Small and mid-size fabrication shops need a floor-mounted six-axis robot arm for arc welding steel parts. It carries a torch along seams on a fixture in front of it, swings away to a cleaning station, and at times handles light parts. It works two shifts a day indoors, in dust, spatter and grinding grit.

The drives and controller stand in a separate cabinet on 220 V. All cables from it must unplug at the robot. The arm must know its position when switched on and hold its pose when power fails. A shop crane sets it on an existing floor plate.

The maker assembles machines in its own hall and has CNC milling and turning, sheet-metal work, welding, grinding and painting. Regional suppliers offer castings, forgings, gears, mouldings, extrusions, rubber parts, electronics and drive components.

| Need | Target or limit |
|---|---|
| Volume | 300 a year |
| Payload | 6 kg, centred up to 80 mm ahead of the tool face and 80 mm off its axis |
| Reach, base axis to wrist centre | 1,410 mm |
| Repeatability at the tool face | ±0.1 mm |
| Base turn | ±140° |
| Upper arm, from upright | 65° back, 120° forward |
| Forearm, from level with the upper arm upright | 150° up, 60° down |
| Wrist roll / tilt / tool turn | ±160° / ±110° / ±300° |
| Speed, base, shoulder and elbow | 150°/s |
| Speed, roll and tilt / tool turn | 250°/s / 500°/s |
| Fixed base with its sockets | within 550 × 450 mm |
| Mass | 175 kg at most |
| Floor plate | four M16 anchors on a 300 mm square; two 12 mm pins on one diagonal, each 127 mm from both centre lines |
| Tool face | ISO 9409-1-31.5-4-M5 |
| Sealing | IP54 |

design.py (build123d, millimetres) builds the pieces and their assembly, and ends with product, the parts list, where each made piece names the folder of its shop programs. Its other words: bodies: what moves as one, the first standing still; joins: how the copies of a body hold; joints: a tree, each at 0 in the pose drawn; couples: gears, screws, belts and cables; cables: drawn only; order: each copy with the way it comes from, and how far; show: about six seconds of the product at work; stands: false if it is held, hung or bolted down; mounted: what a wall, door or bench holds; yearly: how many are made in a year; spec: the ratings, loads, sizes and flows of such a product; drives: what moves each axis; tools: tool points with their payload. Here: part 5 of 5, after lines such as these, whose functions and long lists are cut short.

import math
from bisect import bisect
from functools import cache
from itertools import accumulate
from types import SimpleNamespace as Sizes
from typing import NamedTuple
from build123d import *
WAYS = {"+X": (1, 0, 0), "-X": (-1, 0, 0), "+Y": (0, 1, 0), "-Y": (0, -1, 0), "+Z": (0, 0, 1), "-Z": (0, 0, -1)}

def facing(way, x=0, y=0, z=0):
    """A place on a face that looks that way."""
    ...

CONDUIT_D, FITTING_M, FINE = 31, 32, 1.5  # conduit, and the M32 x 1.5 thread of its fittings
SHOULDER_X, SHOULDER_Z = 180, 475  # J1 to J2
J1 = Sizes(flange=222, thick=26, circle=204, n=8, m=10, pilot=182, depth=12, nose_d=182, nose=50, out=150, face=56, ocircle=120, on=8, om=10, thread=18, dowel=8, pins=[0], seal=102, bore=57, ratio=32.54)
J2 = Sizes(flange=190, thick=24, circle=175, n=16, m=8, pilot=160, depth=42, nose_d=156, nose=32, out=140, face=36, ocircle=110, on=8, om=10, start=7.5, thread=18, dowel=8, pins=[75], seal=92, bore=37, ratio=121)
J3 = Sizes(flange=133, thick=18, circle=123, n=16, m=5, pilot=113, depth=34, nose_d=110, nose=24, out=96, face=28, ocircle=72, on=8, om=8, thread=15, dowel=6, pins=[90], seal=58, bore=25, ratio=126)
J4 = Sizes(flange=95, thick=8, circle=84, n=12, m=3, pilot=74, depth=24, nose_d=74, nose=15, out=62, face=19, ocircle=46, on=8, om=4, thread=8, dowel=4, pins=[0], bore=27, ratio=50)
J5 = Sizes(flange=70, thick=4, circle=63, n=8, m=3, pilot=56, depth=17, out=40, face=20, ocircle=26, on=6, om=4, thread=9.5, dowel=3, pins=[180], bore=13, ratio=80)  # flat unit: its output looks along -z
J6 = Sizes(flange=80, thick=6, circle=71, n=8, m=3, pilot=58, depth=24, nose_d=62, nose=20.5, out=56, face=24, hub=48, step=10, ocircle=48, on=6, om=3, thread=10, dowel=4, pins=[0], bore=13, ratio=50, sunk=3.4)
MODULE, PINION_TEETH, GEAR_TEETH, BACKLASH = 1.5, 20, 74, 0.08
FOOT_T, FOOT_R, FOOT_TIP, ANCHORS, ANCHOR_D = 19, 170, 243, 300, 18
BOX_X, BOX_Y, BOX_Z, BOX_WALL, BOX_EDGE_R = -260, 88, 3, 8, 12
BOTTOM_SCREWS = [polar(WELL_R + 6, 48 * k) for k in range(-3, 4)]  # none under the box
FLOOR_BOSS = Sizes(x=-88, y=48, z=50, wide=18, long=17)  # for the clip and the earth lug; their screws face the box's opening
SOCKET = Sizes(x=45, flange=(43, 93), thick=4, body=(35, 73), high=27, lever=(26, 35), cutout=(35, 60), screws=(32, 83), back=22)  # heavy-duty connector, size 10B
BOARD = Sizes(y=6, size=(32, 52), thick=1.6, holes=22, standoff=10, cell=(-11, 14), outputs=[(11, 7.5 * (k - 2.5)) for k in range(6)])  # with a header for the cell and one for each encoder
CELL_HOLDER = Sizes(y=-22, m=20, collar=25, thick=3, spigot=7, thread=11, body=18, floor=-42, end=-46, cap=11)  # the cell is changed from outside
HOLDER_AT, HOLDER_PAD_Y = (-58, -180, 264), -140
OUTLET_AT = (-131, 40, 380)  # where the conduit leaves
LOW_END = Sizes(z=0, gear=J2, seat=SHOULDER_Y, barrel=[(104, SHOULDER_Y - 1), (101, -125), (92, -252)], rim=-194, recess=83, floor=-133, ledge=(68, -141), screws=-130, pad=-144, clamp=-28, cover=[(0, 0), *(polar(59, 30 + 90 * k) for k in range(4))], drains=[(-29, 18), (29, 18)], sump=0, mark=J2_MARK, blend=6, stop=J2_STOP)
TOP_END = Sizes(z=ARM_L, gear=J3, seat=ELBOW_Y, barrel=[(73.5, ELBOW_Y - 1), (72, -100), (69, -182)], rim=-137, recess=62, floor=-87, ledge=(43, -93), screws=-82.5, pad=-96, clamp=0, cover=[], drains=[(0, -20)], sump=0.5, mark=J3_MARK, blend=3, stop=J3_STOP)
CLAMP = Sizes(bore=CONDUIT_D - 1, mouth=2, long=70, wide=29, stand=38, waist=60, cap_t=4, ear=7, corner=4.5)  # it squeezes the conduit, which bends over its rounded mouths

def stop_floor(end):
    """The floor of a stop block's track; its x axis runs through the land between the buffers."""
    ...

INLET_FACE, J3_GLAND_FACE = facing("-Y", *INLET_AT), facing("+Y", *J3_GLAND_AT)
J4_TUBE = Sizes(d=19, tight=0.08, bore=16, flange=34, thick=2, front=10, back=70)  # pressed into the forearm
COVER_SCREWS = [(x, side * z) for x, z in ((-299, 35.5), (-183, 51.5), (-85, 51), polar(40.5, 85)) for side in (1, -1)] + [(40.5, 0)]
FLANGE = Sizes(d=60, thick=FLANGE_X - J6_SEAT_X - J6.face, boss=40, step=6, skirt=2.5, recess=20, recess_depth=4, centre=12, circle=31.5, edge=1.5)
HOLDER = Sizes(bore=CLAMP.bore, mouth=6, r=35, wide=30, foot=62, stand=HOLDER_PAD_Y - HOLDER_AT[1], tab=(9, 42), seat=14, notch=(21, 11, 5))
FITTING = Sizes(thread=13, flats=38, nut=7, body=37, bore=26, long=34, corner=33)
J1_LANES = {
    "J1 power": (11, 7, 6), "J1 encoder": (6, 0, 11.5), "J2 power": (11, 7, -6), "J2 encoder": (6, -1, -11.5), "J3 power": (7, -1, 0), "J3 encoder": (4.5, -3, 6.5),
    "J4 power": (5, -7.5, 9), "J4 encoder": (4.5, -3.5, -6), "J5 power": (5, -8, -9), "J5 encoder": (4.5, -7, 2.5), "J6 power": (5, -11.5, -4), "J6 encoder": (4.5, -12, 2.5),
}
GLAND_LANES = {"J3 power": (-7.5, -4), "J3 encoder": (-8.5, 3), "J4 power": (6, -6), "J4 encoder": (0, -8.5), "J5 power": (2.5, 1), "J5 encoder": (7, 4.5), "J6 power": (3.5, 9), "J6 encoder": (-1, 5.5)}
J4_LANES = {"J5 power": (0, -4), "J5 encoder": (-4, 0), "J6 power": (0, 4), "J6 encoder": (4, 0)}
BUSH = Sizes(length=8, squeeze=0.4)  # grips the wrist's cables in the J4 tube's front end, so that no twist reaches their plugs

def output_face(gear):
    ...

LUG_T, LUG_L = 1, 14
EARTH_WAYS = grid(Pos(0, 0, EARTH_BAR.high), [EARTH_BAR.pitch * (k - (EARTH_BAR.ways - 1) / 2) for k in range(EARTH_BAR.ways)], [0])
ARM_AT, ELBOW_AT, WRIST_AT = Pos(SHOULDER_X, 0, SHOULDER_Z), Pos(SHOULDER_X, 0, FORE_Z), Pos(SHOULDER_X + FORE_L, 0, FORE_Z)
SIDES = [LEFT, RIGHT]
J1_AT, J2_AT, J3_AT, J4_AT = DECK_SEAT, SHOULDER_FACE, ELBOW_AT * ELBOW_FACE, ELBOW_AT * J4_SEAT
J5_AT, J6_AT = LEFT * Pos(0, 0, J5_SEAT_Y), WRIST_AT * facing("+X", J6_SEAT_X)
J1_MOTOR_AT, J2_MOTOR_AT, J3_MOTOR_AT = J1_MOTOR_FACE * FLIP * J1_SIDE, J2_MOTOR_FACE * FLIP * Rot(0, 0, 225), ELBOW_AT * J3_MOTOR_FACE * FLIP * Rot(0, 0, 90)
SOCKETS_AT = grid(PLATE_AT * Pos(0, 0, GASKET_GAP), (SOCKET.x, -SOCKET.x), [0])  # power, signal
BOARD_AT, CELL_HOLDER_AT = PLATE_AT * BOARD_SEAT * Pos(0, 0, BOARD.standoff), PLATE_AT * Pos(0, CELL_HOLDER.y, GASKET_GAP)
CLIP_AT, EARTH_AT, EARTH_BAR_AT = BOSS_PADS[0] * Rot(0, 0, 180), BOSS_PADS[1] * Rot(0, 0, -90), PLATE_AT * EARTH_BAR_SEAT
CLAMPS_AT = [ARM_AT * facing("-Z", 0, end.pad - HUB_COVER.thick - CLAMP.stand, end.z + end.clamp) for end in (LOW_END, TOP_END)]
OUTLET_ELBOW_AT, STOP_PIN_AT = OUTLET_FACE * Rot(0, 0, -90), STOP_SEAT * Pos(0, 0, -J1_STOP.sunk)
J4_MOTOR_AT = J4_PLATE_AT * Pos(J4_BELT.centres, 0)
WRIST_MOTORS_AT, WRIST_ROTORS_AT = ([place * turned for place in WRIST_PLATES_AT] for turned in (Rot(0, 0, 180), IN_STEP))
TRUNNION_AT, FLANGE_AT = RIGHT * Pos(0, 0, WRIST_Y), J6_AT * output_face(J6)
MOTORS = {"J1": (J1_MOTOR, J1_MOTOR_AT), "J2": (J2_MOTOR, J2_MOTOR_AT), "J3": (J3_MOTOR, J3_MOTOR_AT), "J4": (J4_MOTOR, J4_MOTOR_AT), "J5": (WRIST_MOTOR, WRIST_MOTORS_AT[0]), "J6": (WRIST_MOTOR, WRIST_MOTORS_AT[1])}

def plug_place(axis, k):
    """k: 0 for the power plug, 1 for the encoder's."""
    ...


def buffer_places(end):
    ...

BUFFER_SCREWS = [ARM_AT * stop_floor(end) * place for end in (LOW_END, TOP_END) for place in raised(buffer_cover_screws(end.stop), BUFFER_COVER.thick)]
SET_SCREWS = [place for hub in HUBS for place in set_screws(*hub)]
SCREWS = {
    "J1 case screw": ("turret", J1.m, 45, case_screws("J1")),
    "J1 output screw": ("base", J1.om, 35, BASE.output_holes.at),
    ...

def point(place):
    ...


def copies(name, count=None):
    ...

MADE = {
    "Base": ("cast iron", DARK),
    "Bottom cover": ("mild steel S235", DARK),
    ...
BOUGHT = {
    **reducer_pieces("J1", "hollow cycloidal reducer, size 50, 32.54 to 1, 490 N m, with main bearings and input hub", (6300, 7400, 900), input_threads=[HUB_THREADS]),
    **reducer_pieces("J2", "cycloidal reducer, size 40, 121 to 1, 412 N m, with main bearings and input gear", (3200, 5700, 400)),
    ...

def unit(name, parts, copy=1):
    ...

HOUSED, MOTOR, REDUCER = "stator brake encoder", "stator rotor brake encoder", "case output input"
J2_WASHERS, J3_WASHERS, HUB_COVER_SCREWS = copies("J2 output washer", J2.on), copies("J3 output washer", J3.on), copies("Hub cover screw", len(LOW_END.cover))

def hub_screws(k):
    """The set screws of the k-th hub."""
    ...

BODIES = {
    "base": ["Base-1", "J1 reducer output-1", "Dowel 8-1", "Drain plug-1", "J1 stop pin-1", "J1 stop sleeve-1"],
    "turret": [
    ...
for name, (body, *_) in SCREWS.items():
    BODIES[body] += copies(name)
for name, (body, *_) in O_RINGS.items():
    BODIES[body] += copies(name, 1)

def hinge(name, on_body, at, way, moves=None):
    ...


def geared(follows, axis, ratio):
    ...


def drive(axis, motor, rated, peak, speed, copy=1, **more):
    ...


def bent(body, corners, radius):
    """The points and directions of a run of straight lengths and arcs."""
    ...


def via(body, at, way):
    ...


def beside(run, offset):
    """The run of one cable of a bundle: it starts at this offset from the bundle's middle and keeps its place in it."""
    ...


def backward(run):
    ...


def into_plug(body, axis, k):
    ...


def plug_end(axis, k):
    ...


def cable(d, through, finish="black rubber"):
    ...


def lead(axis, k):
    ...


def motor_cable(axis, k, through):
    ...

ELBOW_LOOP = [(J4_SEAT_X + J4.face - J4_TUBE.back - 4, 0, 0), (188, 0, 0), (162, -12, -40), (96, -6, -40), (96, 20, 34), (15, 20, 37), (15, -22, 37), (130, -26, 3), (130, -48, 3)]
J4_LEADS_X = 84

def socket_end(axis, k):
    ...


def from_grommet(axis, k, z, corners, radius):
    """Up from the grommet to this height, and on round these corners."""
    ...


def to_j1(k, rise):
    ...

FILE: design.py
def to_j2(k):
    end = plug_end("J2", k)
    return from_grommet("J2", k, end.Z, [(end.X, 20, end.Z), end], 35)


def to_outlet(axis, k):
    (_, x, y), (x0, y0, z0) = J1_LANES[lead(axis, k)], OUTLET_AT
    z = z0 + x + 6
    return from_grommet(axis, k, z, [(x - 45, y, z), (x0 + 35, y0 + y, z), (x0 - FITTING.nut, y0 + y, z)], 24)


def from_gland(axis, k):
    """Inside the elbow's conduit fitting."""
    return Vector(*point(ELBOW_AT * INLET_FACE * Pos(*GLAND_LANES[lead(axis, k)], FITTING.nut)))


def to_j3(k, side):
    """Across the elbow, out through its gland, and round to the plug."""
    start, end, gland = from_gland("J3", k), plug_end("J3", k), (ELBOW_AT * J3_GLAND_FACE).position + Vector(0, 0, side)
    out, x = end.Y - 34, gland.X + 52
    return bent("elbow", [start, (start.X, -14, start.Z), (gland.X, -14, gland.Z), (gland.X, out, gland.Z), (x, out, end.Z + 42), (x, end.Y, end.Z), end], 21.5)


def to_j4(k):
    """Behind the motor and out through the hatch."""
    start, end, x = from_gland("J4", k), plug_end("J4", k), SHOULDER_X + J4_LEADS_X
    return bent("elbow", [start, (start.X, -30, start.Z), (start.X - 20, -30, start.Z - 36), (x, -12, end.Z - 20), (x, 30, end.Z), (x, end.Y, end.Z), end], 16)


def to_wrist(axis, k):
    y, z = J4_LANES[lead(axis, k)]
    loop = bent("elbow", [point(ELBOW_AT * Pos(*corner)) for corner in ELBOW_LOOP], 20)
    return [
        *via("elbow", from_gland(axis, k), "+Y"),
        *backward(beside(loop, (0, y, z))),
        *via("forearm", J4_AT * output_face(J4) * Pos(y, z, J4_TUBE.front - BUSH.length), "+X"),
        *via("forearm", J4_AT * output_face(J4) * Pos(y, z, J4_TUBE.front + 4), "+X"),
        *into_plug("forearm", axis, k),
    ]


def jumper(start, end, radius=6, behind=46):
    """A wire that loops between two parts on the back of the connector plate."""
    (x0, y0, z0), (x1, y1, z1), top = point(start), point(end), BOX_X + behind
    return bent("base", [(x0, y0, z0), (top, y0, z0), (top, y1, z1), (x1, y1, z1)], radius)


def earth_wire(start, way, d=3.5):
    return cable(d, jumper(start, EARTH_BAR_AT * EARTH_WAYS[way], 3.1 * d, 30), "yellow rubber")


CELL_PLUG, *BACKUP_PLUGS = (BOARD_AT * Pos(*at, BOARD.thick + 6) for at in (BOARD.cell, *BOARD.outputs))
CELL_ENDS = [CELL_HOLDER_AT * Pos(-5, side * 3, CELL_HOLDER.end) for side in (1, -1)]
EARTH_CORES = {"J1": 3.5, "J2": 3.5, "J3": 2.5, "J4": 1.5, "J5": 1.5, "J6": 1.5}
EARTH_ENDS = (EARTH_AT * Pos(0, LUG_L, 2.2)).position, (EARTH_BAR_AT * EARTH_WAYS[0]).position
BASE_EARTH = [EARTH_ENDS[0], *((x, y, FLOOR_BOSS.z) for x, y in ((EARTH_ENDS[0].X, 30), (-125, 30), (-125, -50), (-155, -50))), (-155, EARTH_ENDS[1].Y, FLOOR_BOSS.z), (-200, EARTH_ENDS[1].Y, FLOOR_BOSS.z)]
LOW_CLAMP, TOP_CLAMP = (Vector(*point(place)) for place in CLAMPS_AT)
CONDUIT_START = Vector(*point(OUTLET_ELBOW_AT * facing("-X", z=FITTING.corner) * Pos(0, 0, FITTING.long - 8)))
# The conduit is corrugated polyurethane, made for bends of 45 mm radius. Holder and clamps grip it, so nothing slides and nothing pulls on its fittings.
# Each joint has a free bow that stands off the arm: J2's is 480 mm long and keeps a radius of 70 over the whole range, J3's is 370 long and keeps 45, six diameters of the thickest cable in it.
SHOULDER_BOW = [("turret", (40, -240, 278), (0.35, -0.9, 0.2)), ("turret", (172, -280, 282), (0.75, 0.65, 0.05)), ("upper arm", (194, -195, 370), (-0.45, 0.2, 0.9))]
ELBOW_BOW = [("upper arm", (225, -174, 1150), (0.7, -0.7, 0.05)), ("elbow", (312, -229, 1143), (0.95, 0.1, -0.35)), ("elbow", (328, -143, 1113), (-0.75, 0.65, 0.2))]
CONDUIT = [
    *bent("turret", [CONDUIT_START, (CONDUIT_START.X, CONDUIT_START.Y, 248), (-174, *HOLDER_AT[1:]), (HOLDER_AT[0] + HOLDER.wide / 2, *HOLDER_AT[1:])], 3 * CONDUIT_D),
    *(step for place in SHOULDER_BOW for step in via(*place)),
    *via("upper arm", LOW_CLAMP - Vector(0, 0, CLAMP.wide / 2), "+Z"),
    *via("upper arm", LOW_CLAMP + Vector(0, 0, 30), "+Z"),
    *via("upper arm", (SHOULDER_X, -196, 660), "+Z"),
    *via("upper arm", (SHOULDER_X, -179, 830), (0, 0.19, 1)),
    *via("upper arm", (SHOULDER_X, -149, 960), (0, 0.22, 1)),
    *via("upper arm", TOP_CLAMP - Vector(0, 0, 20), "+Z"),
    *via("upper arm", TOP_CLAMP + Vector(0, 0, CLAMP.wide / 2), "+Z"),
    *(step for place in ELBOW_BOW for step in via(*place)),
    *via("elbow", ELBOW_AT * INLET_FACE * Pos(0, 0, FITTING.long), "+Y"),
    *via("elbow", ELBOW_AT * INLET_FACE * Pos(0, 0, FITTING.long - 8), "+Y"),
]


# ---------------------------------------------------------------- Order of assembly
def put(names, way, travel):
    return {"put": [names] if isinstance(names, str) else names, "from": point(way.z_axis.direction) if isinstance(way, Location) else list(WAYS[way]), "travel": travel}


def first(*names):
    return {"put": list(names)}


def screwed(name, which=slice(None)):
    _, _, length, places = SCREWS[name]
    return put(copies(name)[which], places[which][0], length + 10)


def set_screwed(k):
    return [put(name, place, 12) for name, place in zip(hub_screws(k), SET_SCREWS[2 * k - 2 :])]


def group(name, *steps):
    return {"group": name, "steps": list(steps)}


def plugged(names, axis):
    return put(names, plug_place(axis, 0), 20)


def halves(k, count):
    return slice(k * count, (k + 1) * count)


def wrist_drive(k, axis):
    way = SIDES[k]
    return group(
        f"{axis} motor", first(*unit("Wrist motor", MOTOR, k + 1)), put(f"Wrist motor plate-{k + 1}", way, 30), screwed("Wrist motor screw", halves(k, 4)),
        put(f"Wrist pulley-{k + 1}", way, 25), *set_screwed(k + 1), plugged([f"Small plug-{k + 3}", f"Small encoder plug-{k + 3}"], axis),
    )


def buffered(k, axis, end):
    """An axis' buffers go into the assembled joint from outside, then their cover."""
    fasteners, off_seat = list(zip(copies("Buffer cover screw", len(BUFFER_SCREWS)), BUFFER_SCREWS))[halves(k, 4)], stop_floor(end).x_axis.direction
    way_in = [point(off_seat * 4), [0, -80, 0]] if end is LOW_END else [point(off_seat * 20)]
    return [
        *(put(name, place * facing("+X"), 40) for name, place in zip(copies(f"{axis} buffer", 2), buffer_places(end))),
        {"put": [f"{axis} buffer cover-1"], "path": way_in}, *(put(name, place, 15) for name, place in fasteners),
    ]


ORDER = [
    group(
        "J1 reducer", first(*unit("J1 reducer", REDUCER)), put("Centre gear-1", "+Z", 25), screwed("Centre gear screw"),
        put("J1 case O-ring-1", "+Z", 40), put("J1 output O-ring-1", "-Z", 10), put("Dowel 8-1", "-Z", 20),
    ),
    group(
        "J1 motor", first(*unit("J1 motor", MOTOR)), put("J1 motor O-ring-1", "-Z", 50), put("J1 pinion-1", "-Z", 25), put("Pinion cap-1", "-Z", 10),
        screwed("Pinion screw"), plugged(["Power plug-1", "Encoder plug-1"], "J1"),
    ),
    group(
        "turret", first("J1 gear housing-1"), put("J1 shaft seal-1", "-Z", 60), put(["Grease plug-1", "Dowel 8-2"], "+Z", 20),
        put("@J1 reducer", "-Z", 60), screwed("J1 case screw"), put("@J1 motor", "+Z", 60), put(copies("J1 motor screw"), "+Z", 170),
        put(copies("Guide standoff", 2), "+Z", 20), put("Harness guide-1", "+Z", 15), screwed("Guide screw"), put("Harness grommet-1", "+Z", 15),
        put("Turret-1", "+Z", 220), screwed("Turret screw"),
    ),
    group("cable tube", first("J1 cable tube-1"), put("Cable tube O-ring-1", "+Z", 260)),
    group(
        "connector plate", first("Connector plate-1"), put(copies("Socket gasket", 2), "-X", 10), put(["Power socket-1", "Signal socket-1"], "-X", 35), screwed("Socket screw"),
        put(copies("Board standoff", 2), "+X", 30), put("Battery board-1", "+X", 25), screwed("Board screw"), put("Earth bar-1", "+X", 30), screwed("Earth bar screw"),
        put("Cell holder gasket-1", "-X", 30), put("Cell holder-1", "-X", 75),
    ),
    first("Base-1"), put("J1 stop pin-1", "+Z", 120), put("J1 stop sleeve-1", "+Z", 90), put("Drain plug-1", "+Y", 20),
    put("@turret", "+Z", 130), screwed("J1 output screw"), put("@cable tube", "-Z", 330), screwed("Cable tube screw"),
    put("Bottom gasket-1", "-Z", 20), put("Bottom cover-1", "-Z", 20), put(copies("Bottom cover screw", len(BOTTOM_SCREWS)), "-Z", 20),
    {"put": ["Harness clip-1"], "path": [[-90, 0, 0], [0, 0, 25], [-100, 0, 0]]}, screwed("Clip screw"), put("Earth lug-1", "-X", 190), put("Earth washer-1", "-X", 190), screwed("Earth screw"),
    put("Box gasket-1", "-X", 15), put("@connector plate", "-X", 40), screwed("Connector plate screw"), put("Encoder cell-1", "-X", 70), put("Cell cap-1", "-X", 25),
    group("J2 reducer", first(*unit("J2 reducer", "case output")), put("J2 case O-ring-1", "+Y", 65), put(["J2 output O-ring-1", "Dowel 8-3", *copies("J2 stop dowel", 2)], "-Y", 30)),
    put("@J2 reducer", "-Y", 90), screwed("J2 case screw"), put("J2 stop block-1", "-Y", 25), screwed("J2 stop screw"), put("Grease plug-2", "+Y", 110),
    group(
        "J2 motor", first(*unit("J2 motor", MOTOR)), put("J2 motor O-ring-1", "-Y", 65), put("J2 reducer input-1", "-Y", 60), screwed("J2 draw bolt"),
        plugged(["Power plug-2", "Encoder plug-2"], "J2"),
    ),
    put("@J2 motor", "+Y", 220), screwed("J2 motor screw"), put("Conduit elbow-1", "-X", 40), put("Holder foot-1", "-Y", 30),
    put("Upper arm-1", "-Y", 70), put(J2_WASHERS, "-Y", 120), screwed("J2 output screw"), put(["Grease plug-3", "Grease plug-4"], "-Y", 120), *buffered(0, "J2", LOW_END),
    group("J3 reducer", first(*unit("J3 reducer", "case output")), put("J3 case O-ring-1", "+Y", 55), put(["J3 output O-ring-1", "Dowel 6-1", *copies("J3 stop dowel", 2)], "-Y", 25)),
    group(
        "J3 motor", first(*unit("J3 motor", MOTOR)), put("J3 motor O-ring-1", "-Y", 40), put("J3 reducer input-1", "-Y", 35), screwed("J3 draw bolt"),
        plugged(["Small plug-1", "Small encoder plug-1"], "J3"),
    ),
    group(
        "J4 motor", first(*unit("J4 motor", MOTOR)), put("J4 motor plate-1", "+X", 35), screwed("J4 motor screw"),
        put("J4 motor pulley-1", "+X", 30), *set_screwed(7),
    ),
    group("J4 reducer", first(*unit("J4 reducer", REDUCER)), put("J4 wheel-1", "-X", 15), screwed("J4 wheel screw"), put("Dowel 4-1", "+X", 15)),
    group(
        "elbow", first("Elbow housing-1"), put("@J3 reducer", "-Y", 80), screwed("J3 case screw"), put("J3 stop block-1", "-Y", 25), screwed("J3 stop screw"),
        put("Grease plug-6", "+Y", 60), put("@J3 motor", "+Y", 150), screwed("J3 motor screw"),
        put("@J4 motor", "+Y", 90), put(copies("J4 plate washer", 2), "+X", 80), put(copies("J4 plate bolt", 2), "+X", 80), put("@J4 reducer", "+X", 80), screwed("J4 case screw"),
        {"put": ["J4 belt-1"], "in_place": "wound"},  # an endless belt, slipped over its pulleys and drawn tight by the motor's plate
        put("Conduit gland-1", "-Y", 25), put("J3 cable gland-1", "+Y", 20),
    ),
    put("@elbow", "+Y", 60), put(J3_WASHERS, "-Y", 100), screwed("J3 output screw"), put("Grease plug-5", "-Y", 90), *buffered(1, "J3", TOP_END),
    group("forearm", first("Forearm-1"), put("J4 cable tube-1", "-X", 25), put("Cable bush-1", "+X", 15)),
    put("@forearm", "+X", 85), screwed("J4 output screw"), put("Access plug-1", "+X", 20),
    group("J5 reducer", first(*unit("J5 reducer", REDUCER)), put("Wrist pulley-3", "+Y", 25), *set_screwed(3), put("Dowel 3-1", "-Y", 12)),
    group(
        "cross shaft", first("Cross shaft-1"), put(["Cross bearing inner ring-1", "Cross bearing outer ring-1"], "-Y", 50), put("Bearing spacer-1", "-Y", 45),
        put(["Cross bearing inner ring-2", "Cross bearing outer ring-2"], "-Y", 35), put("Shaft circlip-1", "-Y", 30),
    ),
    group(
        "trunnion", first("Wrist trunnion-1"), put(["J5 bearing inner ring-1", "J5 bearing outer ring-1"], "+Y", 30), put("Trunnion O-ring-1", "+Y", 15),
        put("@cross shaft", "+Y", 50), put("Bore circlip-1", "+Y", 25), put("Mitre shim-1", "+Y", 20), put("Mitre gear-1", "+Y", 25), *set_screwed(5),
        put("Cross shaft seal-1", "-Y", 30), put("Wrist pulley-4", "-Y", 25), *set_screwed(4),
    ),
    group(
        "J6 reducer", first(*unit("J6 reducer", REDUCER)), put("J6 case O-ring-1", "-X", 55), put("Mitre shim-2", "-X", 20), put("Mitre gear-2", "-X", 25), *set_screwed(6),
        put("Dowel 4-2", "+X", 15),
    ),
    group("wrist body", first("Wrist body-1"), put("Grease plug-7", "+Z", 15), put("Grease plug-8", "-X", 15)),
    put("@wrist body", "+X", 110), put("@J5 reducer", "+Y", 45), screwed("J5 case screw"), screwed("J5 output screw"), put("@trunnion", "-Y", 60), screwed("Trunnion screw"),
    put("@J6 reducer", "+X", 70), screwed("J6 case screw"), put("Tool flange-1", "+X", 15), screwed("Flange screw"),
    wrist_drive(0, "J5"), put("@J5 motor", "+Y", 120), put(copies("Wrist plate washer", 2), "+Y", 20), screwed("Wrist plate screw", halves(0, 2)),
    wrist_drive(1, "J6"), put("@J6 motor", "-Y", 120), put(copies("Wrist plate washer", 4)[2:], "-Y", 20), screwed("Wrist plate screw", halves(1, 2)),
    {"put": copies("Wrist belt", 2), "in_place": "wound"},  # endless belts, slipped over their pulleys and drawn tight by the motors' plates
    put("Side gasket-1", "+Y", 25), put("Side cover-1", "+Y", 25), screwed("Side cover screw", halves(0, len(COVER_SCREWS))),
    put("Side gasket-2", "-Y", 25), put("Side cover-2", "-Y", 25), screwed("Side cover screw", halves(1, len(COVER_SCREWS))),
    plugged(["Small plug-2", "Small encoder plug-2"], "J4"), put("Elbow gasket-1", "+Y", 45), put("Elbow cover-1", "+Y", 45), screwed("Elbow cover screw"),
    put(["J2 hub cover-1", "J3 hub cover-1"], "-Y", 120), put(HUB_COVER_SCREWS, "-Y", 120),
    put(copies("Clamp body", 2), "-Y", 120), put([*copies("Clamp cap", 2), "Holder cap-1"], "-Y", 70), screwed("Clamp screw"), screwed("Holder screw"),
]

product = {
    "name": "Six-axis welding robot arm",
    "yearly": 300,
    "pieces": {**{name: {"folder": name.lower().replace(" ", "_"), "material": material, "finish": finish} for name, (material, finish) in MADE.items()}, **BOUGHT},
    "bodies": BODIES,
    "joins": [
        # The dowels are m6 in H7 holes and slots, tapped in and shut in by the mating piece
        ["Dowel 8-1", "J1 reducer output-1", "press"], ["Dowel 8-2", "J1 gear housing-1", "press"], ["Dowel 8-3", "J2 reducer output-1", "press"], ["Dowel 6-1", "J3 reducer output-1", "press"],
        ["Dowel 4-1", "J4 reducer output-1", "press"], ["Dowel 3-1", "J5 reducer output-1", "press"], ["Dowel 4-2", "J6 reducer output-1", "press"],
        ["J1 shaft seal-1", "J1 gear housing-1", "press"], ["Access plug-1", "Forearm-1", "press"], ["J4 cable tube-1", "Forearm-1", "press"], ["Cable bush-1", "J4 cable tube-1", "press"],
        ["J1 stop pin-1", "Base-1", "press"], ["J1 stop sleeve-1", "J1 stop pin-1", "press"],
        *([name, f"{axis} reducer case-1", "press"] for axis in ("J2", "J3") for name in copies(f"{axis} stop dowel", 2)),
        ["J5 bearing inner ring-1", "Wrist trunnion-1", "press"], ["Cross shaft seal-1", "Wrist trunnion-1", "press"],
        *([name, "Cross shaft-1", "press"] for name in copies("Cross bearing inner ring", 2)),
    ],

    "joints": [
        hinge("J1", "base", J1_AT, "+Z", "turret"),
        hinge("J2", "turret", J2_AT, "+Y", "upper arm"),
        hinge("J3", "upper arm", J3_AT, "+Y", "elbow"),
        hinge("J4", "elbow", J4_AT, "+X", "forearm"),
        hinge("J5", "forearm", WRIST_AT, "+Y", "wrist"),
        hinge("J6", "wrist", J6_AT, "+X", "flange"),
        hinge("J1 input", "turret", J1_AT, "+Z"),
        hinge("J1 rotor", "turret", J1_MOTOR_AT, "+Z"),
        hinge("J2 rotor", "turret", J2_MOTOR_AT, "+Y"),
        hinge("J3 rotor", "elbow", J3_MOTOR_AT, "+Y"),
        hinge("J4 input", "elbow", J4_AT, "+X"),
        hinge("J4 rotor", "elbow", J4_MOTOR_AT, "+X"),
        hinge("J5 input", "forearm", J5_AT, "+Y"),
        hinge("J5 rotor", "forearm", WRIST_MOTORS_AT[0], "+Y"),
        hinge("J6 input", "wrist", J6_AT, "+X"),
        hinge("cross shaft", "wrist", TRUNNION_AT, "+Y"),
        hinge("J6 rotor", "forearm", WRIST_MOTORS_AT[1], "+Y"),
    ],
    "couples": [
        geared("J1 input", "J1", -J1.ratio),
        {"follows": "J1 rotor", "drive": "J1 input", "ratio": -GEAR_TEETH / PINION_TEETH, "between": ["J1 pinion-1", "Centre gear-1"]},
        geared("J2 rotor", "J2", J2.ratio),
        geared("J3 rotor", "J3", -J3.ratio),
        geared("J4 input", "J4", -J4.ratio),
        {"follows": "J4 rotor", "drive": "J4 input", "between": ["J4 motor pulley-1", "J4 wheel-1"], "belt": "J4 belt-1"},
        geared("J5 input", "J5", -J5.ratio),
        {"follows": "J5 rotor", "drive": "J5 input", "between": ["Wrist pulley-1", "Wrist pulley-3"], "belt": "Wrist belt-1"},
        geared("J6 input", "J6", -J6.ratio),
        {"follows": "cross shaft", "drive": "J6 input", "ratio": 1, "between": ["Mitre gear-1", "Mitre gear-2"]},
        {"follows": "J6 rotor", "drive": "cross shaft", "between": ["Wrist pulley-2", "Wrist pulley-4"], "belt": "Wrist belt-2"},
    ],
    # Each rating is the lower of the reducer's and of what the motor gives through it.
    "drives": [
        drive("J1", "J1", 460, 1225, 175),
        drive("J2", "J2", 412, 1029, 175),
        drive("J3", "J3", 190, 570, 185),
        drive("J4", "J4", 25, 56, 330),
        drive("J5", "Wrist", 15, 29, 360),
        drive("J6", "Wrist", 11, 33, 600, copy=2, **{"with": "J5"}),
    ],
    "tools": [{"on": "Tool flange-1", "at": point(FLANGE_AT * Pos(0, 0, FLANGE.thick)), "payload_kg": 6}],
    # Supply rails. Drivers, safety board and stop button are in the controller's cabinet; the stop button opens the drivers' contactor and drops all brakes.
    #   Motors: six servo drivers on 220 V AC, 3 kVA, behind the cabinet's 16 A breaker, through the power socket. Rated / peak current: J1 9 / 27 A, J2 12 / 36 A, J3 4 / 12 A, J4 1.6 / 4.8 A, J5 and J6 1.1 / 3.3 A.
    #     J1, J2 and J3 have the socket's 40 A poles and the others its 10 A poles; the plugs of J1 and J2 bear 40 A and the others 14.
    #   Brakes: 24 V DC, fused at 4 A, one output of each driver, through the signal socket and on in the motor's power cable (J1 and J2 0.8 A, the others 0.3 A).
    #   Encoders: 5 V DC, 0.15 A each, and RS-485 from each driver's feedback input, through the signal socket.
    #   Encoder back-up: 3.6 V, 0.3 mA, from the cell through the battery board's fuse and diode to its six headers. Each encoder cable's third pair plugs into one, and passes no socket.
    #     The signal socket's 42 poles take 24 encoder cores, 12 brake cores and 6 shields.
    #   Earth: the earth bar has a way each for the power socket's earth contact, for the wire to the base's earth screw, and for the core of each power cable that earths its motor and that motor's link.
    # Cables, for 360 degrees of twist a metre: power 4 x 2.5 mm2 (J1, J2), 4 x 1 (J3) or 4 x 0.34, each with a pair for the brake; three shielded pairs for each encoder.
    # Each of the twelve runs unbroken from its plug to its socket, and is changed by itself: its tail is threaded toward the base, where its crimped contacts click into the socket.
    # Those of J3 to J6 lie side by side in the conduit, and are drawn up to it and on from it
    "cables": [
        motor_cable("J1", 0, to_j1(0, 40)),
        motor_cable("J1", 1, to_j1(1, 36)),
        *(motor_cable("J2", k, to_j2(k)) for k in (0, 1)),
        *(motor_cable(axis, k, to_outlet(axis, k)) for axis in ("J3", "J4", "J5", "J6") for k in (0, 1)),
        cable(CONDUIT_D, CONDUIT),
        motor_cable("J3", 0, to_j3(0, -2.6)),
        motor_cable("J3", 1, to_j3(1, 3.8)),
        *(motor_cable("J4", k, to_j4(k)) for k in (0, 1)),
        *(motor_cable(axis, k, to_wrist(axis, k)) for axis in ("J5", "J6") for k in (0, 1)),
        cable(5, jumper(*(at * Pos(0, -24, -SOCKET.back) for at in SOCKETS_AT), 16)),  # the brakes' pairs, from the power cables' ends to the signal socket
        cable(1.5, jumper(CELL_ENDS[0], CELL_PLUG * Pos(0, -1)), "red rubber"),  # cell's plus to the board
        cable(1.5, jumper(CELL_ENDS[1], CELL_PLUG * Pos(0, 1))),  # cell's minus to the board
        *(cable(2, jumper(socket_end(axis, 1), plug, 6.5, 28), "red rubber") for axis, plug in zip(MOTORS, BACKUP_PLUGS)),  # each encoder's back-up pair, from its cable's end to the board
        *(earth_wire(socket_end(axis, 0), k + 2, d) for k, (axis, d) in enumerate(EARTH_CORES.items())),  # each motor's earth core, from its cable's end to the bar
        earth_wire(SOCKETS_AT[0] * Pos(-14, -14, -SOCKET.back), 1),  # the power socket's earth contact to the bar
        cable(3.5, bent("base", BASE_EARTH, 14) + via("base", EARTH_ENDS[1], "-X"), "yellow rubber"),  # the base to the bar, with a service loop of its own
    ],
    "order": ORDER,
    "show": [
        {"move": {"J1": -35, "J2": 22, "J3": 14, "J4": 35, "J5": 45, "J6": -90}, "seconds": 1.3},  # down to the seam's start
        {"move": {"J1": 25, "J2": 30, "J3": 2, "J4": -35, "J5": 52, "J6": 90}, "seconds": 2.2, "steady": True},  # along the seam
        {"move": {"J1": 60, "J2": -15, "J3": -20, "J4": -100, "J5": -85, "J6": 280}, "seconds": 1.3},  # away to the torch cleaner
        {"move": {"J1": 0, "J2": 0, "J3": 0, "J4": 0, "J5": 0, "J6": 0}, "seconds": 1.4},
    ],
    "stands": False,
    "mounted": ["Base-1"],
    "spec": {"grams": 145000, "mates": [["Tool flange-1", f"PCD {FLANGE.circle}"], ["Base-1", f"holes {ANCHORS}"]]},
}
